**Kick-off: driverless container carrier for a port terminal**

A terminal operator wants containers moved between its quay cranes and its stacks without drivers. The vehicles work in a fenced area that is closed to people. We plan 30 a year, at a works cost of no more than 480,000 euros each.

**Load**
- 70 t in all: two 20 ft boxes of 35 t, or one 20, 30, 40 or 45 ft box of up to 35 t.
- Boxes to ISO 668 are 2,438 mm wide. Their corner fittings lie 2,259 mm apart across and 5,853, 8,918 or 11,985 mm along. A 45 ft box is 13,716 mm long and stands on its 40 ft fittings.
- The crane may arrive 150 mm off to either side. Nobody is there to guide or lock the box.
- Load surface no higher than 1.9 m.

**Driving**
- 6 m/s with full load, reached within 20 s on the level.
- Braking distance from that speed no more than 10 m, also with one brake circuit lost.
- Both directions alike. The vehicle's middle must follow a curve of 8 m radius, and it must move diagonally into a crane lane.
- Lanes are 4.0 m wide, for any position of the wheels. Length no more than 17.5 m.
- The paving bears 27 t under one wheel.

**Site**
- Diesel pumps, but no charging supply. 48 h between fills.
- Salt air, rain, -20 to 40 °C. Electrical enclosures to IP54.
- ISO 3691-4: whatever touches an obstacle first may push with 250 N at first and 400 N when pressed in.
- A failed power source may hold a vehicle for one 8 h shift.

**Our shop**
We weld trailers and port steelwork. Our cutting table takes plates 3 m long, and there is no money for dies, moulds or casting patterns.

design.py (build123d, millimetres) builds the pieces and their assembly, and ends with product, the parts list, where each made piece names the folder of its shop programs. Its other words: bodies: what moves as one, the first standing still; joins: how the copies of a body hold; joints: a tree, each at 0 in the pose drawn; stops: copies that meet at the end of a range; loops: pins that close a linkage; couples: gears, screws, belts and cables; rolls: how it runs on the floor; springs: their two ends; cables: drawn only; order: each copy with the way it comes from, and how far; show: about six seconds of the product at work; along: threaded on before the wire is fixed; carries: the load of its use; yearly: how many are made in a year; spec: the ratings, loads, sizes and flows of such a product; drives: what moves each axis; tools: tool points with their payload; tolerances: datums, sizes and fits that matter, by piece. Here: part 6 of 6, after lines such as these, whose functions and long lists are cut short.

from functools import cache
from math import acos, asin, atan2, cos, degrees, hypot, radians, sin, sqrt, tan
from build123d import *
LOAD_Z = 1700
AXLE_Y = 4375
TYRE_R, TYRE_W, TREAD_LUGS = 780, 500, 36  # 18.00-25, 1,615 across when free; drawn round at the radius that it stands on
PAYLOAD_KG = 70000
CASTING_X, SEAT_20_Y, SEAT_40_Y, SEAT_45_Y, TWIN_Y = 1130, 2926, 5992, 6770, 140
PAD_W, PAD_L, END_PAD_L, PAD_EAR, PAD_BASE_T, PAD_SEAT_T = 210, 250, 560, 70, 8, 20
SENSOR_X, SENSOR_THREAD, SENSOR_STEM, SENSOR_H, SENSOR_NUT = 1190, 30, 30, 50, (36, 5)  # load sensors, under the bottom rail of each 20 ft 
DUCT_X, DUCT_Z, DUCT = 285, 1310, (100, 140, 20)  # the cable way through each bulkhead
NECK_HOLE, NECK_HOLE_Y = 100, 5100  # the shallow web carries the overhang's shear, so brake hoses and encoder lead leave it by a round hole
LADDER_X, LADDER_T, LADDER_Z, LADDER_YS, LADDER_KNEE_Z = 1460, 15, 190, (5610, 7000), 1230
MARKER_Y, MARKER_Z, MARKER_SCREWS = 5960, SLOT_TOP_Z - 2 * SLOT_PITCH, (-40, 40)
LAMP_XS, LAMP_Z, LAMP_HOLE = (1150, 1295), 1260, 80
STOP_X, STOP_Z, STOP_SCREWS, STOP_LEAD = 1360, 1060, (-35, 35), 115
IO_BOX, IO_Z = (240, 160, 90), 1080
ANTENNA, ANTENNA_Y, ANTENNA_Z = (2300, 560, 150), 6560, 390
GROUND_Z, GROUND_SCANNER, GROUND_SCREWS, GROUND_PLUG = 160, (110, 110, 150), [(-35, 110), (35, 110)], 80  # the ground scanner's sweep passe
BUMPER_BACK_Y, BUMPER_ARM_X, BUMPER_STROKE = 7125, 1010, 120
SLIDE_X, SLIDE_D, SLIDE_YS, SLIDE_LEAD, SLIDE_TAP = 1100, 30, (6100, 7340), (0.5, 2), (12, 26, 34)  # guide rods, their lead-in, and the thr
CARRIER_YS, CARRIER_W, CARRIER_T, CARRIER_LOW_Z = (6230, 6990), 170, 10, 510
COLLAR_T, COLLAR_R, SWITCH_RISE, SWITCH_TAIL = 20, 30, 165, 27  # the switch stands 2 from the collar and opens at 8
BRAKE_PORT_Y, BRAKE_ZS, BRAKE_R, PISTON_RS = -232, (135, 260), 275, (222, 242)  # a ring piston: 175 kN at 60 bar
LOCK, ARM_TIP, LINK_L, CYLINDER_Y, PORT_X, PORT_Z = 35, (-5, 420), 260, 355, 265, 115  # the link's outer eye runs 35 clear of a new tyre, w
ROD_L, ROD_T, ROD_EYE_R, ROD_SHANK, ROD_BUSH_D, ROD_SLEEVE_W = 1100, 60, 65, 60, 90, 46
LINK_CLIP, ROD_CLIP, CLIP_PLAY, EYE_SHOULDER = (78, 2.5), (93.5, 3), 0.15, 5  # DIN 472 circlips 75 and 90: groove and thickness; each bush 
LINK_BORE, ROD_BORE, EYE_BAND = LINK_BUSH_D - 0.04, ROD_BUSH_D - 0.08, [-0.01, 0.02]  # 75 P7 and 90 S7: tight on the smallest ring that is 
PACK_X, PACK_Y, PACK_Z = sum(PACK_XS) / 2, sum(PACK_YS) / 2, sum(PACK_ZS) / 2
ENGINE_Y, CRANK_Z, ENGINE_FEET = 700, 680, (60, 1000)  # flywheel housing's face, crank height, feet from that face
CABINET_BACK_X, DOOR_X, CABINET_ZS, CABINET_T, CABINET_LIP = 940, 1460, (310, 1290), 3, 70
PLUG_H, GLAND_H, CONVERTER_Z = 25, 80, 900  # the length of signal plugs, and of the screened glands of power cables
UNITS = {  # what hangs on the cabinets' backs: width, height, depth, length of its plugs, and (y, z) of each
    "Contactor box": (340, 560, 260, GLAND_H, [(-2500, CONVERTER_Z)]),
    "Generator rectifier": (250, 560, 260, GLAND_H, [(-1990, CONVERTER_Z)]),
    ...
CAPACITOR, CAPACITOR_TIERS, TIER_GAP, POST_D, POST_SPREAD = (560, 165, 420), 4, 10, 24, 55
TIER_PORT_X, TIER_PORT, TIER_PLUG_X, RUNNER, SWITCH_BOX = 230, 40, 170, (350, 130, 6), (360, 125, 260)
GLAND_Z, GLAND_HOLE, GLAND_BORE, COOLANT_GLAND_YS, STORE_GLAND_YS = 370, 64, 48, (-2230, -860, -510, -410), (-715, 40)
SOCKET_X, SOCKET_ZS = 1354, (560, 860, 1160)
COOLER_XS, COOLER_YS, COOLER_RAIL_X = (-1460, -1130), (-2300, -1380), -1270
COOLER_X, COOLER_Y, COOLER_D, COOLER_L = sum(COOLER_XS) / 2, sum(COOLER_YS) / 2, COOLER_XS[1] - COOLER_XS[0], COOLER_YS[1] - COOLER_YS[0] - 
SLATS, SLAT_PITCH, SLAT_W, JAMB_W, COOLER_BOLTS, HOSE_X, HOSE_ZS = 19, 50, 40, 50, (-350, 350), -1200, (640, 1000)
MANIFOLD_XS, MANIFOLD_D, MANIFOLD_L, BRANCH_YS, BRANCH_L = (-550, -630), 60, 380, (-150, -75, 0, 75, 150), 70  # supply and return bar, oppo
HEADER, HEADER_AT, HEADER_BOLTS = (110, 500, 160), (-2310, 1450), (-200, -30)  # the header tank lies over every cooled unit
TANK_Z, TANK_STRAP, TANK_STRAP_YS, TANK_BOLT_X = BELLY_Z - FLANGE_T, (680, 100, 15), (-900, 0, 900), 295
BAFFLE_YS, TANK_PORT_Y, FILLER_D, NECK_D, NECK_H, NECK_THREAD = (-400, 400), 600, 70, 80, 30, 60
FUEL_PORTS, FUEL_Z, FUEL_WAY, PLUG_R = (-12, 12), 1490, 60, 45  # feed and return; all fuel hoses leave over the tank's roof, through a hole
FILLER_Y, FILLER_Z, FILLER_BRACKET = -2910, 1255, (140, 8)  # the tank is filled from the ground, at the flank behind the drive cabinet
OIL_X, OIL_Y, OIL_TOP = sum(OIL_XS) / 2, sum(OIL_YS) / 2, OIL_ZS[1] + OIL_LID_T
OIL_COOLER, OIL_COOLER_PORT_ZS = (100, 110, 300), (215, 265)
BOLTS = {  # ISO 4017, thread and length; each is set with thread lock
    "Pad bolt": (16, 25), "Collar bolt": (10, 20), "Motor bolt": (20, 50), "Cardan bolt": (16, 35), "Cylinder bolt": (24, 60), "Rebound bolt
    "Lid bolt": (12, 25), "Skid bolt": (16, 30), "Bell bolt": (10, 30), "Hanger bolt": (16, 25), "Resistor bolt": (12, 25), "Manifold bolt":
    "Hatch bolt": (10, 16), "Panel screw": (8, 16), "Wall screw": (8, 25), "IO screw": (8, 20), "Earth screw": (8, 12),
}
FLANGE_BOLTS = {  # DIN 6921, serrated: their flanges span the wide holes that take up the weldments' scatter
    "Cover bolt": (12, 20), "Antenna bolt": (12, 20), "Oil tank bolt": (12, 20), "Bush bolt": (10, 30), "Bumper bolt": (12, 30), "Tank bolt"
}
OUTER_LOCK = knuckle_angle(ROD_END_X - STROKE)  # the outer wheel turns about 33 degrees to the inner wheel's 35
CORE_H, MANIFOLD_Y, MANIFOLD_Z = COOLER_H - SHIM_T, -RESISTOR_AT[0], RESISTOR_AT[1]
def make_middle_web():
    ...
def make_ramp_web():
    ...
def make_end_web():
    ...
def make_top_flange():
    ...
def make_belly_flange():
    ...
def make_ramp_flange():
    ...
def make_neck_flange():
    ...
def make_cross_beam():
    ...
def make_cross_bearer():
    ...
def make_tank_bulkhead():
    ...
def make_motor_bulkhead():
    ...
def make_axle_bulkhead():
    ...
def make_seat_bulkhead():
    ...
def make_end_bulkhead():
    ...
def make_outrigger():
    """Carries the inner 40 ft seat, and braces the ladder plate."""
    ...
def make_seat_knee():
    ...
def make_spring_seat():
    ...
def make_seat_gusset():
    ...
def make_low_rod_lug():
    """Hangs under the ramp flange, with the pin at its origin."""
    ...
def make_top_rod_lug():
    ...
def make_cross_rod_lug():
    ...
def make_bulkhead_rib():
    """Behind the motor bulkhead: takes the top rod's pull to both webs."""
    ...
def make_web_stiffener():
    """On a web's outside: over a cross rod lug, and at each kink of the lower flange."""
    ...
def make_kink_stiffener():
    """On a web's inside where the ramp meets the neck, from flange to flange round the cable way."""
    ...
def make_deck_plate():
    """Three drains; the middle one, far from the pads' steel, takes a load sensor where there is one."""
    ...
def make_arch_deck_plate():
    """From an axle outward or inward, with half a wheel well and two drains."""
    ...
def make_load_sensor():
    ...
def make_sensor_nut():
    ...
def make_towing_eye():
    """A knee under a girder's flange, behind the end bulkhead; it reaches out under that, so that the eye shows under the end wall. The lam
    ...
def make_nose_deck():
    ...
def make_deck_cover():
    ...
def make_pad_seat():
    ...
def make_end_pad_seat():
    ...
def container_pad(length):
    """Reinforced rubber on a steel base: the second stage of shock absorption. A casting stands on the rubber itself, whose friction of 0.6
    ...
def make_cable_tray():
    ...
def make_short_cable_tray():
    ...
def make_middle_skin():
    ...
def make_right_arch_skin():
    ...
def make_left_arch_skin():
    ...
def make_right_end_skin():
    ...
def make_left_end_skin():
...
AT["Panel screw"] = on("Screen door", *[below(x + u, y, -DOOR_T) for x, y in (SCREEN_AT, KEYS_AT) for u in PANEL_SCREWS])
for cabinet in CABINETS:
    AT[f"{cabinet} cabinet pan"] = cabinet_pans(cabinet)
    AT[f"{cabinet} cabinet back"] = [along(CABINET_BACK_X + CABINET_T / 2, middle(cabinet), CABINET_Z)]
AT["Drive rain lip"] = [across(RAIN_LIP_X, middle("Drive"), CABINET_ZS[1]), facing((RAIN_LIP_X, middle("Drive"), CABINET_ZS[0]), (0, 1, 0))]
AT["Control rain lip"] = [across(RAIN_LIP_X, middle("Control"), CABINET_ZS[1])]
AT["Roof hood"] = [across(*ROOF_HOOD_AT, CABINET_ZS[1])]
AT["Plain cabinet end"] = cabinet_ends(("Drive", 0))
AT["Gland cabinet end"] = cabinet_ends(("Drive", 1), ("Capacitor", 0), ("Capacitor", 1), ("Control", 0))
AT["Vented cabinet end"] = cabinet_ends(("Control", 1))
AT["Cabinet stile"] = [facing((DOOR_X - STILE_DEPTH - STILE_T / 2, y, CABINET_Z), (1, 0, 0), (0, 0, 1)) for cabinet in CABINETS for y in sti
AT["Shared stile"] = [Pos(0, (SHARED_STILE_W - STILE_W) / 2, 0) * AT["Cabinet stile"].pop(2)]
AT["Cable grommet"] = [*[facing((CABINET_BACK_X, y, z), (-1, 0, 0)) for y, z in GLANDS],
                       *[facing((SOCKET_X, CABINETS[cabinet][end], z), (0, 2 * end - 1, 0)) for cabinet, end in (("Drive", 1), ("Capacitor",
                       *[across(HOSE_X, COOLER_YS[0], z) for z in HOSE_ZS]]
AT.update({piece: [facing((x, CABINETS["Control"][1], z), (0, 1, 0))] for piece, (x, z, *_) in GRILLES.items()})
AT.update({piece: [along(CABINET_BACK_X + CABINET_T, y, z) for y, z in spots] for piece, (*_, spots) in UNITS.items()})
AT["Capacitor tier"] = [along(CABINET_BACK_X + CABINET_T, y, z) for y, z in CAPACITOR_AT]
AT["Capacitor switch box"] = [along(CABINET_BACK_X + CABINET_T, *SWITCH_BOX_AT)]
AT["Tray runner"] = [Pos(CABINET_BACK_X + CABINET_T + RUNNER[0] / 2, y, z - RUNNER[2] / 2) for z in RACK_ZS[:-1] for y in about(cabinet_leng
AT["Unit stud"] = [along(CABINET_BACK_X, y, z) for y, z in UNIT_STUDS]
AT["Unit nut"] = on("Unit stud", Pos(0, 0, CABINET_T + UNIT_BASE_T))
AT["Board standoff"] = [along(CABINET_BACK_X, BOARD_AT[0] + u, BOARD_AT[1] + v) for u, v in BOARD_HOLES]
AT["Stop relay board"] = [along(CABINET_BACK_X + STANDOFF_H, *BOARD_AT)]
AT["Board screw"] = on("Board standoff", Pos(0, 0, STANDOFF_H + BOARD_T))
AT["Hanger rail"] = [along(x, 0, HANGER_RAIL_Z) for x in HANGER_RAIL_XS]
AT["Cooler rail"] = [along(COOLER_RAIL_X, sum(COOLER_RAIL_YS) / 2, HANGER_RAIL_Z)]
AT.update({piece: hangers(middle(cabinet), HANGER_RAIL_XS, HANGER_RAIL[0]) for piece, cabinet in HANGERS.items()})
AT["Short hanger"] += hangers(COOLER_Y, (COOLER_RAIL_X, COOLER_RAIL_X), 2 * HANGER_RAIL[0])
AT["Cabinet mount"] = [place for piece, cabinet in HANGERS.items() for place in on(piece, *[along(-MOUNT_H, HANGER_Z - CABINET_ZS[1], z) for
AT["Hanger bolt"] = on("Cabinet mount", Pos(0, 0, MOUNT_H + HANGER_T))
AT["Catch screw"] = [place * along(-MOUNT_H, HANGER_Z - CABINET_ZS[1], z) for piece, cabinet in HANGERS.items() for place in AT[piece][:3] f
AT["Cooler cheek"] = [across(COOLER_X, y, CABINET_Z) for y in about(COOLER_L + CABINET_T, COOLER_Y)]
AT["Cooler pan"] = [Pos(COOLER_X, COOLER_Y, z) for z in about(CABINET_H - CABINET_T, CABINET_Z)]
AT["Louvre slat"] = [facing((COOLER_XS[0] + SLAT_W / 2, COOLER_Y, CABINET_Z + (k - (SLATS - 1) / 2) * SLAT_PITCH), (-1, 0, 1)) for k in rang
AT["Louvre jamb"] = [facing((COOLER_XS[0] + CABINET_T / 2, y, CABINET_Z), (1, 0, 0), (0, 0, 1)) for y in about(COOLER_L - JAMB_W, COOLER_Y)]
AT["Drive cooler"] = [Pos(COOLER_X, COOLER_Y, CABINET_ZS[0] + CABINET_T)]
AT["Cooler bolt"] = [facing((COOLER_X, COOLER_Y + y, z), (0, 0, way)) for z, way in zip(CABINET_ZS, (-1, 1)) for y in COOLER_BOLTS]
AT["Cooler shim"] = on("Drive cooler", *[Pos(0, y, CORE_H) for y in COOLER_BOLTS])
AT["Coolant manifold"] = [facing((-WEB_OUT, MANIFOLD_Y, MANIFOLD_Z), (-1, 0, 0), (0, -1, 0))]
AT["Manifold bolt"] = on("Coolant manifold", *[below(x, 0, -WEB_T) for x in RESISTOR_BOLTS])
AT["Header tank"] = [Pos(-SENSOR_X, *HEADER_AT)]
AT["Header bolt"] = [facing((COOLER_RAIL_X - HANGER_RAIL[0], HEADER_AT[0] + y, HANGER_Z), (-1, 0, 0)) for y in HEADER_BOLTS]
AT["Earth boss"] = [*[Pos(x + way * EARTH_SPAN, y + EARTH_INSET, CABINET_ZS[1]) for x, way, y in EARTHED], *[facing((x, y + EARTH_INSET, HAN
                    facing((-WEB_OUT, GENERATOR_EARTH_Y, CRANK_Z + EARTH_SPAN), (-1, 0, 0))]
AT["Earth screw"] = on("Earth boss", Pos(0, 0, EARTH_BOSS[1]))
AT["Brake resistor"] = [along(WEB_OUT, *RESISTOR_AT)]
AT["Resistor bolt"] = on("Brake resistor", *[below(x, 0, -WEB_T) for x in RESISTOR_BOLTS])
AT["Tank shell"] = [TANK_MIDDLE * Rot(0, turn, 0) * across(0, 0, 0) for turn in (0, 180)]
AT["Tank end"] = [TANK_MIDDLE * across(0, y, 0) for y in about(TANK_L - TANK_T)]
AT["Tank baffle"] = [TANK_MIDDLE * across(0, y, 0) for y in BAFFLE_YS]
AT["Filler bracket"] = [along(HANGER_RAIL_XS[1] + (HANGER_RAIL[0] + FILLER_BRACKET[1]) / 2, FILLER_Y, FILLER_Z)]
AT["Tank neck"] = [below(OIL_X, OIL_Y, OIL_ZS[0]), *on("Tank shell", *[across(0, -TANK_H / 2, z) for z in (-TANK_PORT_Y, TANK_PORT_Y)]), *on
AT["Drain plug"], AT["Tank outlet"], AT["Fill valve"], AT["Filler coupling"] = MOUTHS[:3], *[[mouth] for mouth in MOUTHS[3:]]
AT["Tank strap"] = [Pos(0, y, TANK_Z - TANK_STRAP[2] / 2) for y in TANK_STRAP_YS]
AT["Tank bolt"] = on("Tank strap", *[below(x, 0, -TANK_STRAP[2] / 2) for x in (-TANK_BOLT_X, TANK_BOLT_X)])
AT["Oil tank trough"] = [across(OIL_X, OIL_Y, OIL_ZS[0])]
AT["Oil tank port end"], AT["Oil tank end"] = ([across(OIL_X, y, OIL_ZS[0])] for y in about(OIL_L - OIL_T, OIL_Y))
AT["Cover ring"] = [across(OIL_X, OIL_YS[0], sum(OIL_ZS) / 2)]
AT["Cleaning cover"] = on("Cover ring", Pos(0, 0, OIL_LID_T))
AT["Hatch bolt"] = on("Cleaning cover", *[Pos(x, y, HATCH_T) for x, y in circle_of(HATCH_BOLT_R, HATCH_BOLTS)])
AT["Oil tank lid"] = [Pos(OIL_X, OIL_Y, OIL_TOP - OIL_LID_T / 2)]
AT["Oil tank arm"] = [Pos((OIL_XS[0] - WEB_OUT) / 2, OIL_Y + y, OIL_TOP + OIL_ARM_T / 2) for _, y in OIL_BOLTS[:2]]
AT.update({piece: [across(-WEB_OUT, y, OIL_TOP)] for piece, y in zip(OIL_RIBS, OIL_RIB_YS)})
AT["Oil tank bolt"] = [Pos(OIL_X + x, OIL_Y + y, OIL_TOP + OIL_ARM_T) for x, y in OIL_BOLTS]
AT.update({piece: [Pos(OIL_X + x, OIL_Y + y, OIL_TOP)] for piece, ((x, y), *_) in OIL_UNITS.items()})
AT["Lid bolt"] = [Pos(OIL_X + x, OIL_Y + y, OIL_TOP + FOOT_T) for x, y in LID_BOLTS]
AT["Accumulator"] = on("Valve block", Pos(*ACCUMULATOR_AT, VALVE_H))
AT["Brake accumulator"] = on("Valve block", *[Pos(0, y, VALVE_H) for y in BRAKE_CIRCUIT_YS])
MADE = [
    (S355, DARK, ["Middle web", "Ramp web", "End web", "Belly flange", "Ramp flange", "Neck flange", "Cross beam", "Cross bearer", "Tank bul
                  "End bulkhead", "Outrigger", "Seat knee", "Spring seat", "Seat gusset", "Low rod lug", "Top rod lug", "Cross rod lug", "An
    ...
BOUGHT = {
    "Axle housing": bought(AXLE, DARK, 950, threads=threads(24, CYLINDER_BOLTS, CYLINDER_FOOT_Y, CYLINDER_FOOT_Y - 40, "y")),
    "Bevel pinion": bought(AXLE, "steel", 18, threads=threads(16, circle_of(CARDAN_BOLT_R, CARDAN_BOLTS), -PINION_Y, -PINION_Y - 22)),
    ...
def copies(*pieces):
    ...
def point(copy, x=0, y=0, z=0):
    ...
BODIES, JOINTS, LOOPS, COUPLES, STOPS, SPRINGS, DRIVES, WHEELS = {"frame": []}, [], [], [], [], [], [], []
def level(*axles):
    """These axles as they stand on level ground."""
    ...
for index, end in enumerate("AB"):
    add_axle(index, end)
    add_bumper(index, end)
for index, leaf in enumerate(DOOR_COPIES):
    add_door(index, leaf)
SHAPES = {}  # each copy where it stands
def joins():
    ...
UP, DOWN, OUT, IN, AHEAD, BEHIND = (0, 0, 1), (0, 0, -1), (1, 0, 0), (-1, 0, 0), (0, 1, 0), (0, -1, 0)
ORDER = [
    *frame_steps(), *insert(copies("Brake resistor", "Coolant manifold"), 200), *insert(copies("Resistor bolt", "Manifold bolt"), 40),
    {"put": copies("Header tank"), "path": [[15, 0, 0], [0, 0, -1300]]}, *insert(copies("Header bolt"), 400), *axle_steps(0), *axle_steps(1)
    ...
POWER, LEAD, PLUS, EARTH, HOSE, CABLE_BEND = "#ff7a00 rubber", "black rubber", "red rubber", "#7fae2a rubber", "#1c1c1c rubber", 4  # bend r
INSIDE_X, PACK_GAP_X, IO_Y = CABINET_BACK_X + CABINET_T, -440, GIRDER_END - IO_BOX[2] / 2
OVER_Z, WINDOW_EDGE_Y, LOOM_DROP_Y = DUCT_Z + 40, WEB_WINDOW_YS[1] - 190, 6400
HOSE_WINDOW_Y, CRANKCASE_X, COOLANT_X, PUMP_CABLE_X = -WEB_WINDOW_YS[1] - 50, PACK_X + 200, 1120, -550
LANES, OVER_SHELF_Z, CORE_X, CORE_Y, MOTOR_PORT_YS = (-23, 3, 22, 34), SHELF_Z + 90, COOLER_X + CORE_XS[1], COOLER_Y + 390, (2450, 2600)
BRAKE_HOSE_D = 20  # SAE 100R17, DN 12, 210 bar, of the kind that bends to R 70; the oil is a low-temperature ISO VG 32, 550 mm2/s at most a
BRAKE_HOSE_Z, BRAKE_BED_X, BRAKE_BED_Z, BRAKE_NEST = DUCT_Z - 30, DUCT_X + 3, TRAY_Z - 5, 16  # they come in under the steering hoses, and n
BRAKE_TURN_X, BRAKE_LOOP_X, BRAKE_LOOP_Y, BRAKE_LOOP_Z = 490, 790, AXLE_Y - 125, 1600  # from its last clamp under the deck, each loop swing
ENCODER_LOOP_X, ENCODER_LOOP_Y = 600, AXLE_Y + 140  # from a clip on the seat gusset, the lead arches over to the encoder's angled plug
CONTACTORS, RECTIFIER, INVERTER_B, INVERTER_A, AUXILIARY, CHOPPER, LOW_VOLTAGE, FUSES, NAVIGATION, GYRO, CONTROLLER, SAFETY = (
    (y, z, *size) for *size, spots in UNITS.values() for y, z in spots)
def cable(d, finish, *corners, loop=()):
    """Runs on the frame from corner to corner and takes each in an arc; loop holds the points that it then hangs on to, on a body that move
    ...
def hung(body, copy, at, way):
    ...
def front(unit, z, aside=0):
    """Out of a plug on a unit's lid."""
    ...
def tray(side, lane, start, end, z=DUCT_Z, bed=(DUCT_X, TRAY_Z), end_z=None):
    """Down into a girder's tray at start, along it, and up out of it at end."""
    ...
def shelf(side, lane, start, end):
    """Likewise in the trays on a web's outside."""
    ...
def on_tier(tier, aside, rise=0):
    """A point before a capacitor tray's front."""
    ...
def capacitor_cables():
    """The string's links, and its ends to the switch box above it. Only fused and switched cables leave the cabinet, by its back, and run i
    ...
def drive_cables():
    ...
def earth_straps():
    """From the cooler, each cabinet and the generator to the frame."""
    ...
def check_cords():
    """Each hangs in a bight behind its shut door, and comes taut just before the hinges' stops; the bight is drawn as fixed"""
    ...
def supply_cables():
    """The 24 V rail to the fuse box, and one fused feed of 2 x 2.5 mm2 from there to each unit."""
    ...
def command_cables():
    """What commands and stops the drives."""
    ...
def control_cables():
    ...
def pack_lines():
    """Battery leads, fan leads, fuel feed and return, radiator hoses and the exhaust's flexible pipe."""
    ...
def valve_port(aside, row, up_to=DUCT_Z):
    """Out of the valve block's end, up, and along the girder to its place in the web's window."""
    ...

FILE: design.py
def coolant_hoses():
    """Six branches lie side by side between the manifold's bars, so that each gets water fresh from the cooler; none warms it by more than 7 K. Each is flushed of air alone.

    In l/min: motor B 15, converters 20, capacitor trays 10, motor A 15, generator 20, oil cooler 20.
    """
    def drop(branch, bar, z=None):
        """Down out of the supply bar (0) or the return bar (1), as a rule to its level under the belly flanges."""
        return [(MANIFOLD_XS[bar], MANIFOLD_Y + BRANCH_YS[branch], level) for level in (MANIFOLD_Z - BRANCH_L, z or under[bar])]

    def to_motor(branch, way, bar):
        x, y, z = -400 - 35 * bar, way * MOTOR_PORT_YS[bar], under[bar]
        return cable(25, HOSE, *drop(branch, bar), (x, MANIFOLD_Y + BRANCH_YS[branch] + way * (170 + 60 * bar), z), (x, y, z), (0, y, z), (0, y, TYRE_R - 220))

    def to_cabinet(branch, bar, x, gland):
        return [*drop(branch, bar), (x, MANIFOLD_Y + BRANCH_YS[branch], under[bar]), (x, gland, under[bar]), (700, gland, GLAND_Z)]

    def to_oil_cooler(bar):
        (x, y, _), port = drop(0, bar)[0], point("Oil cooler-1", OIL_COOLER[0] / 2, -20, OIL_COOLER_PORT_ZS[bar])
        return cable(25, HOSE, (x, y, MANIFOLD_Z + BRANCH_L), (x, y, port[2]), (-520, y - 200, port[2]), (-520, *port[1:]), port)

    chain, under = (RECTIFIER, INVERTER_B, INVERTER_A, AUXILIARY, CHOPPER), (TANK_Z - 20, TANK_Z - 50)
    (drives_in, drives_out, store_in, store_out), (low, high), (supply_x, return_x) = COOLANT_GLAND_YS, HOSE_ZS, MANIFOLD_XS
    (header_y, header_z), back_y, top_z = HEADER_AT, 2 * COOLER_Y - CORE_Y, CABINET_ZS[0] + CORE_H - 20
    return [
        # Mains; the vent from the core's top to the header tank, and the make-up from there to the pump's inlet
        cable(38, HOSE, (CORE_X, CORE_Y, 460), (-1050, CORE_Y, 460), (-800, CORE_Y, MANIFOLD_Z), (supply_x, CORE_Y, MANIFOLD_Z), (supply_x, MANIFOLD_Y + MANIFOLD_L / 2, MANIFOLD_Z)),
        cable(38, HOSE, (return_x, MANIFOLD_Y - MANIFOLD_L / 2, MANIFOLD_Z), (return_x, back_y, MANIFOLD_Z), (-1000, back_y, 1200), (CORE_X, back_y, 1200)),
        cable(10, HOSE, (CORE_X, back_y + 120, top_z), (-1080, back_y + 120, top_z), (-1080, back_y + 120, header_z + 130), (HEADER[0] / 2 - SENSOR_X, back_y + 120, header_z + 130)),
        cable(25, HOSE, (HEADER[0] / 2 - SENSOR_X, header_y, header_z + 15), (-1030, header_y, header_z + 15), (-1030, header_y, high + 150), (-1030, back_y, high), (HOSE_X + 30, back_y, high)),
        cable(25, HOSE, *[(HOSE_X + x, COOLER_YS[0] + y, z) for x, y, z in ((0, 30, high), (0, -90, high), (-240, -90, high), (-240, -90, low), (0, -90, low), (0, 30, low))]),
        # Motors, generator and oil cooler
        *[to_motor(branch, way, bar) for branch, way in ((0, -1), (3, 1)) for bar in (0, 1)],
        *[cable(25, HOSE, *drop(4, bar, OVER_SHELF_Z - 10), *shelf(-1, lane, -1420 + 40 * bar, y), (PACK_X + 230, y, CRANK_Z)) for bar, lane, y in ((0, 1, 540), (1, 3, 480))],
        to_oil_cooler(0), to_oil_cooler(1),
        # Converters
        cable(25, HOSE, *to_cabinet(1, 0, 420, drives_in), (COOLANT_X, drives_in, GLAND_Z), (COOLANT_X, drives_in, 700), (COOLANT_X, RECTIFIER[0] - RECTIFIER[2] / 2, 700)),
        *[cable(25, HOSE, (COOLANT_X, a[0] + a[2] / 2, 1000), (COOLANT_X, b[0] - b[2] / 2, 1000)) for a, b in zip(chain, chain[1:])],
        cable(25, HOSE, *to_cabinet(1, 1, 455, drives_out), (SOCKET_X, drives_out, GLAND_Z), *front(CHOPPER, 680)[::-1]),
        # Capacitor trays
        cable(25, HOSE, *to_cabinet(2, 0, 420, store_in), (SOCKET_X, store_in, GLAND_Z), (SOCKET_X, -420, SOCKET_ZS[0]), (SOCKET_X, 40, SOCKET_ZS[0]), on_tier(0, -TIER_PORT_X, TIER_PORT / 2)),
        *[cable(25, HOSE, on_tier(tier, aside, TIER_PORT / 2), on_tier(tier + 1, aside, -TIER_PORT / 2)) for tier in range(CAPACITOR_TIERS - 1) for aside in [(-1) ** tier * TIER_PORT_X]],
        cable(25, HOSE, *to_cabinet(2, 1, 385, store_out), (1200, store_out, GLAND_Z), (1200, store_out, 1000), (SOCKET_X, store_out - 15, SOCKET_ZS[2]), (SOCKET_X, 100, SOCKET_ZS[2]),
              on_tier(-1, -TIER_PORT_X, TIER_PORT / 2)),
    ]


def axle_hoses(index, end):
    """Hoses in the left girder, with loops to the steering cylinder and to both brakes."""
    way, hoses = 1 - 2 * index, []
    for k, (hand, side) in enumerate((("right", way), ("left", -way))):
        near = int(side < 0)  # the hose to the wheel on the tray's side takes the outer, upper lane
        steer, brake, knuckle = way * (140 - 55 * k), way * (28 + 44 * near), f"Knuckle-{2 * index + k + 1}"
        drop_y, hole_y, deck_y = way * (AXLE_Y + 1000 + 40 * k), way * NECK_HOLE_Y, way * (AXLE_Y + 160)
        bed, hole_z = (BRAKE_BED_X, BRAKE_BED_Z + BRAKE_NEST * near), DUCT_Z + BRAKE_NEST * near
        hoses += [
            cable(25, HOSE, *valve_port(steer, k), *tray(-1, k, HOSE_WINDOW_Y + steer, drop_y), (side * 40, drop_y, DUCT_Z), (side * 40, drop_y, 1180),
                  loop=[hung(f"axle {end}", f"Steering cylinder-{index + 1}", (side * way * PORT_X, 0, PORT_Z), DOWN)]),
            cable(BRAKE_HOSE_D, HOSE, *valve_port(brake, 1 - near, BRAKE_HOSE_Z), *tray(-1, 2 + near, HOSE_WINDOW_Y + brake, hole_y, BRAKE_HOSE_Z, bed, hole_z),
                  (side * BRAKE_TURN_X, hole_y, hole_z), *[(side * x, y, BRAKE_LOOP_Z) for x, y in ((BRAKE_TURN_X, deck_y), (BRAKE_LOOP_X, deck_y), (BRAKE_LOOP_X, way * BRAKE_LOOP_Y))],
                  loop=[hung(f"{hand} knuckle {end}", knuckle, (x, BRAKE_PORT_Y, 0), OUT) for x in (85, 135)]),
        ]
    return hoses


def end_leads(index, end):
    """From the remote I/O box of one end to its lamps, switches and sensors."""
    way = 1 - 2 * index

    def lead(side, slot, *corners, tail=(), loop=()):
        start = [(12 * slot, IO_Y, z) for z in (IO_Z - IO_BOX[1] / 2 - PLUG_H, 850 + 12 * slot)]
        return cable(7, LEAD, *[(side * way * x, way * y, z) for x, y, z in (*start, *corners)], *tail, loop=loop)

    def window(slot, z):
        x = 820 - 20 * slot
        return slot, (x, IO_Y, 850 + 12 * slot), (x, IO_Y, z), (x, IO_Y + 100, z)

    leads = [lead(1, 0, (0, ANTENNA_Y + 200, 550), (0, ANTENNA_Y + 200, ANTENNA_Z)),
             cable(7, LEAD, *[(0, way * (IO_Y + 20), z) for z in (IO_Z - IO_BOX[1] / 2 - PLUG_H, GROUND_Z + GROUND_PLUG)], point(f"Ground scanner-{index + 1}", 0, GROUND_PLUG)),
             lead(-1, *window(6, 1400), tail=[point(f"Obstacle scanner-{index + 1}", z=z) for z in (-300, -150)]),
             lead(1, 6, (72, 6450, 922), (72, 6450, OVER_Z), (DUCT_X, 6450, OVER_Z), (DUCT_X, NECK_HOLE_Y, OVER_Z), (450, NECK_HOLE_Y, OVER_Z), (450, ENCODER_LOOP_Y, OVER_Z),
                  *[(ENCODER_LOOP_X, ENCODER_LOOP_Y, OVER_Z + rise) for rise in (0, 30)],
                  loop=[hung(f"right knuckle {end}", f"Steering encoder-{index + 1}", *hold) for hold in (((-80, 0, 65), DOWN), ((-50, 0, 35), OUT))])]
    for k, side in enumerate((1, -1)):
        box, switch = (f"{piece}-{2 * index + k + 1}" for piece in ("Stop button box", "Bumper switch"))
        leads += [
            *[lead(side, *window(1 + n, LAMP_Z), tail=[point(f"Lamp-{4 * index + 2 * n + k + 1}", z=z) for z in (-110, -45)]) for n in range(2)],
            lead(side, *window(3, 1100), tail=[point(box, 0, y, z) for y, z in ((-STOP_LEAD, -80), (-STOP_LEAD, 32), (-75, 32))]),
            lead(side, *window(4, 1040), (SLIDE_X, CARRIER_YS[1] + 100, 950), tail=[point(switch, z=z) for z in (100, SWITCH_TAIL)]),
            lead(side, *window(5, MARKER_Z)[:-1], (1330, IO_Y, MARKER_Z), (1330, MARKER_Y, MARKER_Z), (LADDER_X - LADDER_T - 5, MARKER_Y, MARKER_Z)),
        ]
    return leads


CABLES = [*drive_cables(), *capacitor_cables(), *earth_straps(), *supply_cables(), *command_cables(), *control_cables(), *pack_lines(), *coolant_hoses(), *check_cords(),
          *[line for n, end in enumerate("AB") for line in (*axle_hoses(n, end), *end_leads(n, end))],
          # Oil from the pump to the valve block, the oil cooler and the filter; fuel from the filler coupling to the tank
          *[cable(38, HOSE, (OIL_X + start, OIL_Y + y, OIL_TOP + 50), (OIL_X + end, OIL_Y + y, OIL_TOP + 50)) for start, end, y in ((10, 80, 140), (80, 10, -178), (-90, -145, -215))],
          cable(38, HOSE, point("Filler coupling-1", z=-2 * NECK_H), (880, FILLER_Y, FILLER_Z), (880, -1150, FILLER_Z), (880, -850, FUEL_Z), (880, -TANK_PORT_Y, FUEL_Z), (PLUG_R, -TANK_PORT_Y, FUEL_Z))]

def placed(piece, shape):
    SHAPES.update(zip(copies(piece), (place * shape for place in AT[piece])))
    return [SHAPES[copy] for copy in copies(piece)]


if __name__ == "__main__":
    assembly = Compound(children=[
        *placed("Middle web", make_middle_web()),  # Middle web
        *placed("Ramp web", make_ramp_web()),  # Ramp web
        *placed("End web", make_end_web()),  # End web
        *placed("Top flange", make_top_flange()),  # Top flange
        *placed("Belly flange", make_belly_flange()),  # Belly flange
        *placed("Ramp flange", make_ramp_flange()),  # Ramp flange
        *placed("Neck flange", make_neck_flange()),  # Neck flange
        *placed("Cross beam", make_cross_beam()),  # Cross beam
        *placed("Cross bearer", make_cross_bearer()),  # Cross bearer
        *placed("Tank bulkhead", make_tank_bulkhead()),  # Tank bulkhead
        *placed("Motor bulkhead", make_motor_bulkhead()),  # Motor bulkhead
        *placed("Axle bulkhead", make_axle_bulkhead()),  # Axle bulkhead
        *placed("Seat bulkhead", make_seat_bulkhead()),  # Seat bulkhead
        *placed("End bulkhead", make_end_bulkhead()),  # End bulkhead
        *placed("Outrigger", make_outrigger()),  # Outrigger
        *placed("Seat knee", make_seat_knee()),  # Seat knee
        *placed("Spring seat", make_spring_seat()),  # Spring seat
        *placed("Seat gusset", make_seat_gusset()),  # Seat gusset
        *placed("Low rod lug", make_low_rod_lug()),  # Low rod lug
        *placed("Top rod lug", make_top_rod_lug()),  # Top rod lug
        *placed("Cross rod lug", make_cross_rod_lug()),  # Cross rod lug
        *placed("Bulkhead rib", make_bulkhead_rib()),  # Bulkhead rib
        *placed("Web stiffener", make_web_stiffener()),  # Web stiffener
        *placed("Kink stiffener", make_kink_stiffener()),  # Kink stiffener
        *placed("Cable tray", make_cable_tray()),  # Cable tray
        *placed("Short cable tray", make_short_cable_tray()),  # Short cable tray
        *placed("Deck plate", make_deck_plate()),  # Deck plate
        *placed("Arch deck plate", make_arch_deck_plate()),  # Arch deck plate
        *placed("Load sensor", make_load_sensor()),  # Load sensor
        *placed("Sensor nut", make_sensor_nut()),  # Sensor nut
        *placed("Towing eye", make_towing_eye()),  # Towing eye
        *placed("Nose deck", make_nose_deck()),  # Nose deck
        *placed("Deck cover", make_deck_cover()),  # Deck cover
        *placed("Cover bolt", make_flange_bolt(*FLANGE_BOLTS["Cover bolt"])),  # Cover bolt
        *placed("Pad seat", make_pad_seat()),  # Pad seat
        *placed("Container pad", container_pad(PAD_L)),  # Container pad
        *placed("End pad seat", make_end_pad_seat()),  # End pad seat
        *placed("End pad", container_pad(END_PAD_L)),  # End pad
        *placed("Pad bolt", make_bolt(*BOLTS["Pad bolt"])),  # Pad bolt
        *placed("Container", make_container()),  # Container
        *placed("Middle inner wall", make_middle_inner_wall()),  # Middle inner wall
        *placed("Arch inner wall", make_arch_inner_wall()),  # Arch inner wall
        *placed("End inner wall", make_end_inner_wall()),  # End inner wall
        *placed("Soffit", make_soffit()),  # Soffit
        *placed("End soffit", make_end_soffit()),  # End soffit
        *placed("Arch liner", make_arch_liner()),  # Arch liner
        *placed("Wall rib", make_wall_rib()),  # Wall rib
        *placed("Step rib", make_step_rib()),  # Step rib
        *placed("Step pocket", make_step_pocket()),  # Step pocket
        *placed("Middle skin", make_middle_skin()),  # Middle skin
        *placed("Right arch skin", make_right_arch_skin()),  # Right arch skin
        *placed("Left arch skin", make_left_arch_skin()),  # Left arch skin
        *placed("Right end skin", make_right_end_skin()),  # Right end skin
        *placed("Left end skin", make_left_end_skin()),  # Left end skin
        *placed("Short top rail", make_short_top_rail()),  # Short top rail
        *placed("Middle top rail", make_middle_top_rail()),  # Middle top rail
        *placed("Long top rail", make_long_top_rail()),  # Long top rail
        *placed("Rail end", make_rail_end()),  # Rail end
        *placed("Niche back", make_niche_back()),  # Niche back
        *placed("Rail cap", make_rail_cap()),  # Rail cap
        *placed("Grip rib", make_grip_rib()),  # Grip rib
        *placed("Side guide", make_side_guide()),  # Side guide
        *placed("Ladder plate", make_ladder_plate()),  # Ladder plate
        *placed("Ladder edge", make_ladder_edge()),  # Ladder edge
        *placed("Sign panel", make_sign_panel()),  # Sign panel
        *placed("Radio antenna", make_radio_antenna()),  # Radio antenna
        *placed("Antenna boss", make_antenna_boss()),  # Antenna boss
        *placed("Radio lead grommet", make_radio_lead_grommet()),  # Radio lead grommet
        *placed("Marker lamp", make_marker_lamp()),  # Marker lamp
        *placed("Right end wall", make_right_end_wall()),  # Right end wall
        *placed("Left end wall", make_left_end_wall()),  # Left end wall
        *placed("Corner cheek", make_corner_cheek()),  # Corner cheek
        *placed("Cheek plug", make_cheek_plug()),  # Cheek plug
        *placed("End guide", make_end_guide()),  # End guide
        *placed("Corner cap", make_corner_cap()),  # Corner cap
        *placed("Lamp", make_lamp()),  # Lamp
        *placed("Stop button box", make_stop_button_box()),  # Stop button box
        *placed("Emergency stop button", make_stop_button()),  # Emergency stop button
        *placed("Stop lead grommet", make_stop_lead_grommet()),  # Stop lead grommet
        *placed("Obstacle scanner", make_obstacle_scanner()),  # Obstacle scanner
        *placed("Wall screw", make_bolt(*BOLTS["Wall screw"])),  # Wall screw
        *placed("Remote IO box", make_remote_io_box()),  # Remote IO box
        *placed("IO screw", make_bolt(*BOLTS["IO screw"])),  # IO screw
        *placed("Scanner hanger", make_scanner_hanger()),  # Scanner hanger
        *placed("Ground scanner", make_ground_scanner()),  # Ground scanner
        *placed("Antenna hanger", make_antenna_hanger()),  # Antenna hanger
        *placed("Antenna rib", make_antenna_rib()),  # Antenna rib
        *placed("Transponder antenna", make_transponder_antenna()),  # Transponder antenna
        *placed("Antenna bolt", make_flange_bolt(*FLANGE_BOLTS["Antenna bolt"])),  # Antenna bolt
        *placed("Bumper face", make_bumper_face()),  # Bumper face
        *placed("Bumper rib", make_bumper_rib()),  # Bumper rib
        *placed("Bumper cheek", make_bumper_cheek()),  # Bumper cheek
        *placed("Bumper lug", make_bumper_lug()),  # Bumper lug
        *placed("Bumper front lug", make_bumper_front_lug()),  # Bumper front lug
        *placed("Bumper buffer", make_bumper_buffer()),  # Bumper buffer
        *placed("Bumper bolt", make_flange_bolt(*FLANGE_BOLTS["Bumper bolt"])),  # Bumper bolt
        *placed("Guide rod", make_guide_rod()),  # Guide rod
        *placed("Bumper carrier", make_bumper_carrier()),  # Bumper carrier
        *placed("Carrier gusset", make_carrier_gusset()),  # Carrier gusset
        *placed("Carrier cheek", make_carrier_cheek()),  # Carrier cheek
        *placed("Guide bush", make_guide_bush()),  # Guide bush
        *placed("Bush bolt", make_flange_bolt(*FLANGE_BOLTS["Bush bolt"])),  # Bush bolt
        *placed("Spring collar", make_spring_collar()),  # Spring collar
        *placed("Collar bolt", make_bolt(*BOLTS["Collar bolt"])),  # Collar bolt
        *placed("Bumper spring", make_bumper_spring()),  # Bumper spring
        *placed("Bumper switch", make_bumper_switch()),  # Bumper switch
        *placed("Axle housing", make_axle_housing()),  # Axle housing
        *placed("Differential", make_differential()),  # Differential
        *placed("Differential bearing", make_differential_bearing()),  # Differential bearing
        *placed("Bevel pinion", make_bevel_pinion()),  # Bevel pinion
        *placed("Pinion bearing", make_pinion_bearing()),  # Pinion bearing
        *placed("Knuckle", make_knuckle()),  # Knuckle
        *placed("Brake housing", make_brake_housing()),  # Brake housing
        *placed("Brake piston", make_brake_piston()),  # Brake piston
        *placed("Kingpin", make_kingpin()),  # Kingpin
        *placed("Kingpin bush", make_kingpin_bush()),  # Kingpin bush
        *placed("Thrust bearing", make_thrust_bearing()),  # Thrust bearing
        *placed("Steering encoder", make_steering_encoder()),  # Steering encoder
        *placed("Encoder shaft", make_encoder_shaft()),  # Encoder shaft
        *placed("Sun shaft", make_sun_shaft()),  # Sun shaft
        *placed("Wheel hub", make_wheel_hub()),  # Wheel hub
        *placed("Inner wheel bearing", make_inner_wheel_bearing()),  # Inner wheel bearing

        *placed("Outer wheel bearing", make_outer_wheel_bearing()),  # Outer wheel bearing
        *placed("Hub seal", make_hub_seal()),  # Hub seal
        *placed("Spindle nut", make_spindle_nut()),  # Spindle nut
        *placed("Ring gear", make_ring_gear()),  # Ring gear
        *placed("Planet carrier", make_planet_carrier()),  # Planet carrier
        *placed("Brake disc", make_brake_disc()),  # Brake disc
        *placed("Rim", make_rim()),  # Rim
        *placed("Tyre", make_tyre()),  # Tyre
        *placed("Wheel bolt", make_bolt(*BOLTS["Wheel bolt"])),  # Wheel bolt
        *placed("Steering cylinder", make_steering_cylinder()),  # Steering cylinder
        *placed("Piston rod", make_piston_rod()),  # Piston rod
        *placed("Cylinder bolt", make_bolt(*BOLTS["Cylinder bolt"])),  # Cylinder bolt
        *placed("Track link", make_track_link()),  # Track link
        *placed("Link bush", make_link_bush()),  # Link bush
        *placed("Link circlip", make_circlip(*LINK_CLIP)),  # Link circlip
        *placed("Link pin", make_link_pin()),  # Link pin
        *placed("Grease nipple", make_grease_nipple()),  # Grease nipple
        *placed("Rubber spring", make_rubber_spring()),  # Rubber spring
        *placed("Rebound stop", make_rebound_stop()),  # Rebound stop
        *placed("Rebound buffer", make_rebound_buffer()),  # Rebound buffer
        *placed("Rebound bolt", make_bolt(*BOLTS["Rebound bolt"])),  # Rebound bolt
        *placed("Reaction rod", make_reaction_rod()),  # Reaction rod
        *placed("Rod bush", make_rod_bush()),  # Rod bush
        *placed("Rod circlip", make_circlip(*ROD_CLIP)),  # Rod circlip
        *placed("Rod pin", make_rod_pin()),  # Rod pin
        *placed("Pin keeper", make_pin_keeper()),  # Pin keeper
        *placed("Rod nut", make_pin_nut()),  # Rod nut
        *placed("Link nut", make_pin_nut()),  # Link nut
        *placed("Motor stator", make_motor_stator()),  # Motor stator
        *placed("Motor rotor", make_motor_rotor()),  # Motor rotor
        *placed("Parking brake", make_parking_brake()),  # Parking brake
        *placed("Motor resolver", make_motor_resolver()),  # Motor resolver
        *placed("Motor bearing", make_motor_bearing()),  # Motor bearing
        *placed("Motor bolt", make_bolt(*BOLTS["Motor bolt"])),  # Motor bolt
        *placed("Cardan yoke", make_cardan_yoke()),  # Cardan yoke
        *placed("Cardan cross", make_cardan_cross()),  # Cardan cross
        *placed("Cardan tube", make_cardan_tube()),  # Cardan tube
        *placed("Cardan spline", make_cardan_spline()),  # Cardan spline
        *placed("Cardan bolt", make_bolt(*BOLTS["Cardan bolt"])),  # Cardan bolt
        *placed("Pack post", make_pack_post()),  # Pack post
        *placed("Pack rail", make_pack_rail()),  # Pack rail
        *placed("Pack tie", make_pack_tie()),  # Pack tie
        *placed("Skid bar", make_skid_bar()),  # Skid bar
        *placed("Pack sheet", make_pack_sheet()),  # Pack sheet
        *placed("Pack end sheet", make_pack_end_sheet()),  # Pack end sheet
        *placed("Radiator grille", make_radiator_grille()),  # Radiator grille
        *placed("Radiator seal", make_radiator_seal()),  # Radiator seal
        *placed("Pack stile", make_pack_stile()),  # Pack stile
        *placed("Pack ear", make_pack_ear()),  # Pack ear
        *placed("Pack ledge", make_pack_ledge()),  # Pack ledge
        *placed("Bearer saddle", make_bearer_saddle()),  # Bearer saddle
        *placed("Beam saddle", make_beam_saddle()),  # Beam saddle
        *placed("Pack bolt", make_flange_bolt(*FLANGE_BOLTS["Pack bolt"])),  # Pack bolt
        *placed("Engine mount", make_rubber_mount()),  # Engine mount
        *placed("Diesel engine", make_diesel_engine()),  # Diesel engine
        *placed("Air filter", make_air_filter()),  # Air filter
        *placed("Generator", make_generator()),  # Generator
        *placed("Bell bolt", make_bolt(*BOLTS["Bell bolt"])),  # Bell bolt
        *placed("Engine radiator", make_engine_radiator()),  # Engine radiator
        *placed("Silencer", make_silencer()),  # Silencer
        *placed("Starter battery", make_starter_battery()),  # Starter battery
        *placed("Tail pipe", make_tail_pipe()),  # Tail pipe
        *placed("Battery fuse", make_battery_fuse()),  # Battery fuse
        *placed("Skid bolt", make_bolt(*BOLTS["Skid bolt"])),  # Skid bolt
        *placed("Pack door", make_pack_door()),  # Pack door
        *placed("Narrow door", make_narrow_door()),  # Narrow door
        *placed("Wide door", make_wide_door()),  # Wide door
        *placed("Capacitor door", make_capacitor_door()),  # Capacitor door
        *placed("Screen door", make_screen_door()),  # Screen door
        *placed("Control door", make_control_door()),  # Control door
        *placed("Hinge body", make_hinge_body()),  # Hinge body
        *placed("Hinge leaf", make_hinge_leaf()),  # Hinge leaf
        *placed("Latch plate", make_latch_plate()),  # Latch plate
        *placed("Latch handle", make_latch_handle()),  # Latch handle
        *placed("Lock plate", make_latch_plate()),  # Lock plate
        *placed("Lock cam", make_lock_cam()),  # Lock cam
        *placed("Latch screw", make_latch_screw()),  # Latch screw
        *placed("Narrow door seal", door_seal("Narrow door")),  # Narrow door seal
        *placed("Wide door seal", door_seal("Wide door")),  # Wide door seal
        *placed("Capacitor door seal", door_seal("Capacitor door")),  # Capacitor door seal
        *placed("Control door seal", door_seal("Control door")),  # Control door seal
        *placed("Cord eye", make_cord_eye()),  # Cord eye
        *placed("Touch screen", make_touch_screen()),  # Touch screen
        *placed("Key panel", make_key_panel()),  # Key panel
        *placed("Panel screw", make_bolt(*BOLTS["Panel screw"])),  # Panel screw
        *placed("Drive cabinet pan", make_drive_cabinet_pan()),  # Drive cabinet pan
        *placed("Drive cabinet back", make_drive_cabinet_back()),  # Drive cabinet back
        *placed("Capacitor cabinet pan", make_capacitor_cabinet_pan()),  # Capacitor cabinet pan
        *placed("Capacitor cabinet back", make_capacitor_cabinet_back()),  # Capacitor cabinet back
        *placed("Control cabinet pan", make_control_cabinet_pan()),  # Control cabinet pan
        *placed("Control cabinet back", make_control_cabinet_back()),  # Control cabinet back
        *placed("Plain cabinet end", make_plain_cabinet_end()),  # Plain cabinet end
        *placed("Drive rain lip", make_drive_rain_lip()),  # Drive rain lip
        *placed("Control rain lip", make_control_rain_lip()),  # Control rain lip
        *placed("Roof hood", make_roof_hood()),  # Roof hood
        *placed("Gland cabinet end", make_gland_cabinet_end()),  # Gland cabinet end
        *placed("Vented cabinet end", make_vented_cabinet_end()),  # Vented cabinet end
        *placed("Cabinet stile", make_cabinet_stile()),  # Cabinet stile
        *placed("Shared stile", make_shared_stile()),  # Shared stile
        *placed("Cable grommet", make_cable_grommet()),  # Cable grommet
        *placed("Fan grille", make_fan_grille()),  # Fan grille
        *placed("Outlet grille", make_outlet_grille()),  # Outlet grille
        *placed("Contactor box", electrical_unit(*UNITS["Contactor box"])),  # Contactor box
        *placed("Generator rectifier", electrical_unit(*UNITS["Generator rectifier"])),  # Generator rectifier
        *placed("Traction inverter", electrical_unit(*UNITS["Traction inverter"])),  # Traction inverter
        *placed("Auxiliary inverter", electrical_unit(*UNITS["Auxiliary inverter"])),  # Auxiliary inverter
        *placed("Capacitor converter", electrical_unit(*UNITS["Capacitor converter"])),  # Capacitor converter
        *placed("Low voltage converter", electrical_unit(*UNITS["Low voltage converter"])),  # Low voltage converter
        *placed("Fuse box", electrical_unit(*UNITS["Fuse box"])),  # Fuse box
        *placed("Navigation computer", electrical_unit(*UNITS["Navigation computer"])),  # Navigation computer
        *placed("Yaw gyro", electrical_unit(*UNITS["Yaw gyro"])),  # Yaw gyro
        *placed("Vehicle controller", electrical_unit(*UNITS["Vehicle controller"])),  # Vehicle controller
        *placed("Safety controller", electrical_unit(*UNITS["Safety controller"])),  # Safety controller
        *placed("Capacitor tier", make_capacitor_tier()),  # Capacitor tier
        *placed("Capacitor switch box", make_capacitor_switch_box()),  # Capacitor switch box
        *placed("Tray runner", make_tray_runner()),  # Tray runner
        *placed("Unit stud", make_unit_stud()),  # Unit stud
        *placed("Unit nut", make_unit_nut()),  # Unit nut
        *placed("Board standoff", make_board_standoff()),  # Board standoff
        *placed("Stop relay board", make_stop_relay_board()),  # Stop relay board
        *placed("Board screw", make_board_screw()),  # Board screw
        *placed("Hanger rail", make_hanger_rail()),  # Hanger rail
        *placed("Cooler rail", make_cooler_rail()),  # Cooler rail
        *placed("Long hanger", make_long_hanger()),  # Long hanger
        *placed("Short hanger", make_short_hanger()),  # Short hanger
        *placed("Middle hanger", make_middle_hanger()),  # Middle hanger
        *placed("Cabinet mount", make_rubber_mount()),  # Cabinet mount
        *placed("Hanger bolt", make_bolt(*BOLTS["Hanger bolt"])),  # Hanger bolt
        *placed("Catch screw", make_catch_screw()),  # Catch screw
        *placed("Cooler cheek", make_cooler_cheek()),  # Cooler cheek
        *placed("Cooler pan", make_cooler_pan()),  # Cooler pan
        *placed("Louvre slat", make_louvre_slat()),  # Louvre slat
        *placed("Louvre jamb", make_louvre_jamb()),  # Louvre jamb
        *placed("Drive cooler", make_drive_cooler()),  # Drive cooler
        *placed("Cooler bolt", make_flange_bolt(*FLANGE_BOLTS["Cooler bolt"])),  # Cooler bolt
        *placed("Cooler shim", make_cooler_shim()),  # Cooler shim
        *placed("Coolant manifold", make_coolant_manifold()),  # Coolant manifold
        *placed("Manifold bolt", make_bolt(*BOLTS["Manifold bolt"])),  # Manifold bolt
        *placed("Header tank", make_header_tank()),  # Header tank
        *placed("Header bolt", make_bolt(*BOLTS["Header bolt"])),  # Header bolt
        *placed("Earth boss", make_earth_boss()),  # Earth boss
        *placed("Earth screw", make_bolt(*BOLTS["Earth screw"])),  # Earth screw
        *placed("Brake resistor", make_brake_resistor()),  # Brake resistor
        *placed("Resistor bolt", make_bolt(*BOLTS["Resistor bolt"])),  # Resistor bolt
        *placed("Tank shell", make_tank_shell()),  # Tank shell
        *placed("Tank end", make_tank_end()),  # Tank end
        *placed("Tank baffle", make_tank_baffle()),  # Tank baffle
        *placed("Tank neck", make_tank_neck()),  # Tank neck
        *placed("Tank outlet", make_tank_outlet()),  # Tank outlet
        *placed("Fill valve", make_fill_valve()),  # Fill valve
        *placed("Drain plug", make_drain_plug()),  # Drain plug
        *placed("Filler bracket", make_filler_bracket()),  # Filler bracket
        *placed("Filler coupling", make_filler_coupling()),  # Filler coupling
        *placed("Tank strap", make_tank_strap()),  # Tank strap
        *placed("Tank bolt", make_flange_bolt(*FLANGE_BOLTS["Tank bolt"])),  # Tank bolt
        *placed("Oil tank trough", make_oil_tank_trough()),  # Oil tank trough
        *placed("Oil tank end", make_oil_tank_end()),  # Oil tank end
        *placed("Oil tank port end", make_oil_tank_port_end()),  # Oil tank port end
        *placed("Cover ring", make_cover_ring()),  # Cover ring
        *placed("Cleaning cover", make_cleaning_cover()),  # Cleaning cover
        *placed("Hatch bolt", make_bolt(*BOLTS["Hatch bolt"])),  # Hatch bolt
        *placed("Oil tank lid", make_oil_tank_lid()),  # Oil tank lid
        *placed("Oil tank arm", make_oil_tank_arm()),  # Oil tank arm
        *placed("Oil arm rib", make_oil_arm_rib()),  # Oil arm rib
        *placed("Oil arm post", make_oil_arm_post()),  # Oil arm post
        *placed("Oil tank bolt", make_flange_bolt(*FLANGE_BOLTS["Oil tank bolt"])),  # Oil tank bolt
        *placed("Pump set", make_pump_set()),  # Pump set
        *placed("Valve block", make_valve_block()),  # Valve block
        *placed("Oil filter", make_oil_filter()),  # Oil filter
        *placed("Oil cooler", make_oil_cooler()),  # Oil cooler
        *placed("Lid bolt", make_bolt(*BOLTS["Lid bolt"])),  # Lid bolt
        *placed("Accumulator", make_accumulator()),  # Accumulator
        *placed("Brake accumulator", make_brake_accumulator()),  # Brake accumulator
    ])

product = {
    "name": "Automated container carrier vehicle (port AGV)",
    "yearly": 30,
    "pieces": {**{piece: {"folder": piece.lower().replace(" ", "_"), "material": material, "finish": finish} for material, finish, pieces in MADE for piece in pieces}, **BOUGHT},
    "bodies": BODIES,
    "joins": joins(),
    "joints": JOINTS,
    "stops": STOPS,
    "loops": LOOPS,
    "couples": COUPLES,
    "springs": SPRINGS,
    "drives": DRIVES,
    "rolls": {"along": [0, 1, 0], "wheels": WHEELS},
    "tools": [{"on": "Container pad-1", "at": [0, 0, LOAD_Z], "payload_kg": PAYLOAD_KG}],
    "carries": [{"on": [pad for pad in copies(*PADS) if abs(point(pad)[1]) in (TWIN_Y, SEAT_40_Y)], "newtons": round(9.81 * PAYLOAD_KG)}],  # two 20 ft boxes
    # Rails
    #   500 V three-phase, 190 A: generator to rectifier, screened cable 34.
    #   Store, 340 to 680 V, 400 A: four trays in series, 12.5 F, 0.6 kWh. The switch box in their own cabinet has a fuse and a contactor in each pole
    #   and the service disconnect; two cables 20 lead on to the capacitor converter.
    #   700 V DC link, 630 A peak: rectifier (230 A) and capacitor converter (400 A). Each converter has its own fuses in the contactor box, and a plus and a minus cable 20 to it.
    #   400 V three-phase, 45 A: auxiliary inverter. 24 V, 100 A: low voltage converter (fed by cable 12) and starter battery, two cables 12 and a 125 A fuse.
    #   24 V branches, from the fuse box, cable 10 each: vehicle controller 20 A, safety controller 20 A, stop relay board 10 A, navigation computer 5 A, gyro 2 A,
    #   capacitor monitors 2 A. The controllers' and I/O boxes' outputs limit their own current.
    #   Earth: a strap from each cabinet, the cooler and the generator to the frame; every three-phase cable has its earth core.
    # Loads and their drivers
    #   Contactor box, rectifier, traction inverters, auxiliary inverter and capacitor converter: the vehicle controller's drive bus, cable 10, with 24 V, CAN and enable.
    #   It carries the set points, and brings the resolvers' counts back for the navigation. Safe torque off: safety controller, cable 7 to each traction inverter.
    #   Traction motors A and B, 175 A, 350 A peak: one traction inverter each, screened cable 34. Their resolvers: that inverter's input, cable 8.
    #   Plus contactors of link and store: the stop relay board's channel 1; minus contactors: its channel 2; cable 8 each.
    #   Parking brakes A and B, 24 V 2.5 A, on without power: a relay each on that board, cable 8. Brake resistor: the capacitor converter's chopper, cable 24.
    #   Hydraulic pump, 40 A, cable 20, and the cooler's fan and pump, 4.5 A, cable 12: one output each of the auxiliary inverter, set to that current.
    #   Wheel brake valves and the pressure sensor of each brake accumulator: safety controller, cable 10.
    #   Steering valves with the oil's level and temperature and the coolant's level, and the engine's controller: vehicle controller, cable 12 each. Fuel valve and level: likewise, cable 7.
    #   Starter and alternator: battery, two cables 16 and the 500 A fuse. Radiator fan, 105 A: battery, two cables 20 and a 125 A fuse.
    #   Steering encoders, transponder antennas, scanners, bumper switches, stop buttons, lamps and markers: the remote I/O box of their end, cable 7 each;
    #   a loom 16 brings each box 24 V, CAN and both channels of the stop loop from the safety controller.
    #   Gyro, touch screen and radio antennas: navigation computer. Key panel and load sensors: vehicle controller. Cabinet fan: the safety controller's 24 V output, cable 6.
    # Start: the contactors close with the parking brakes on; these are released only once both brake accumulators hold 150 bar, the motors hold torque and both ground scanners find nothing, and are set again to wait.
    # The scanner that leads watches the lane down to the ground, as far as a stop takes and 3 m more: 12 m at full speed.
    # Stop: a button, bumper switch or scanner opens both channels. Safe torque off cuts the drives at once, and the wheel brakes stop the vehicle from their own accumulators
    #   at 2 m/s2 at most, while the pump still steers it. At a standstill, after 4 s, or at once if it doesn't slow, the board drops both parking brakes and all four contactors.
    # Low pressure: a brake accumulator under 90 bar, or still under 150 after 10 s of charging, starts the same stop and a warning; so does a pump that fails.
    #   If one circuit is lost and the other can't give 2 m/s2 alone, the parking brakes join in at once.
    # Limits: 5 m/s in frost; in an 8 m curve 1.4 m/s, and a stop at 0.5 m/s2.
    "cables": CABLES,
    "order": ORDER,
    "tolerances": {piece: {"features": [{"at": [x, eye_bore / 2, 0], "size": EYE_BAND} for x in (0, length)]} for piece, length, eye_bore in (("Track link", LINK_L, LINK_BORE), ("Reaction rod", ROD_L, ROD_BORE))},
    "show": [{"move": {**move, **level("A", "B")}, "seconds": seconds} for move, seconds in (
        ({"roll": 3000}, 1.5),
        ({"roll": 3600, "steering A": -LOCK, "steering B": int(OUTER_LOCK)}, 1.2),
        ({"roll": 4200, "steering A": int(OUTER_LOCK)}, 1.2),
        ({"roll": 4800, "steering A": 0, "steering B": 0}, 0.8),
        ({"roll": 4800 + BUMPER_STROKE, "bumper A": BUMPER_STROKE}, 0.4),
        ({"roll": 0, "bumper A": 0}, 1.8),
    )],
    "spec": {"grams": 27_400_000, "size": [None, 3100, None], "volts": 700, "watts": 152_000, "ip": 54},
}
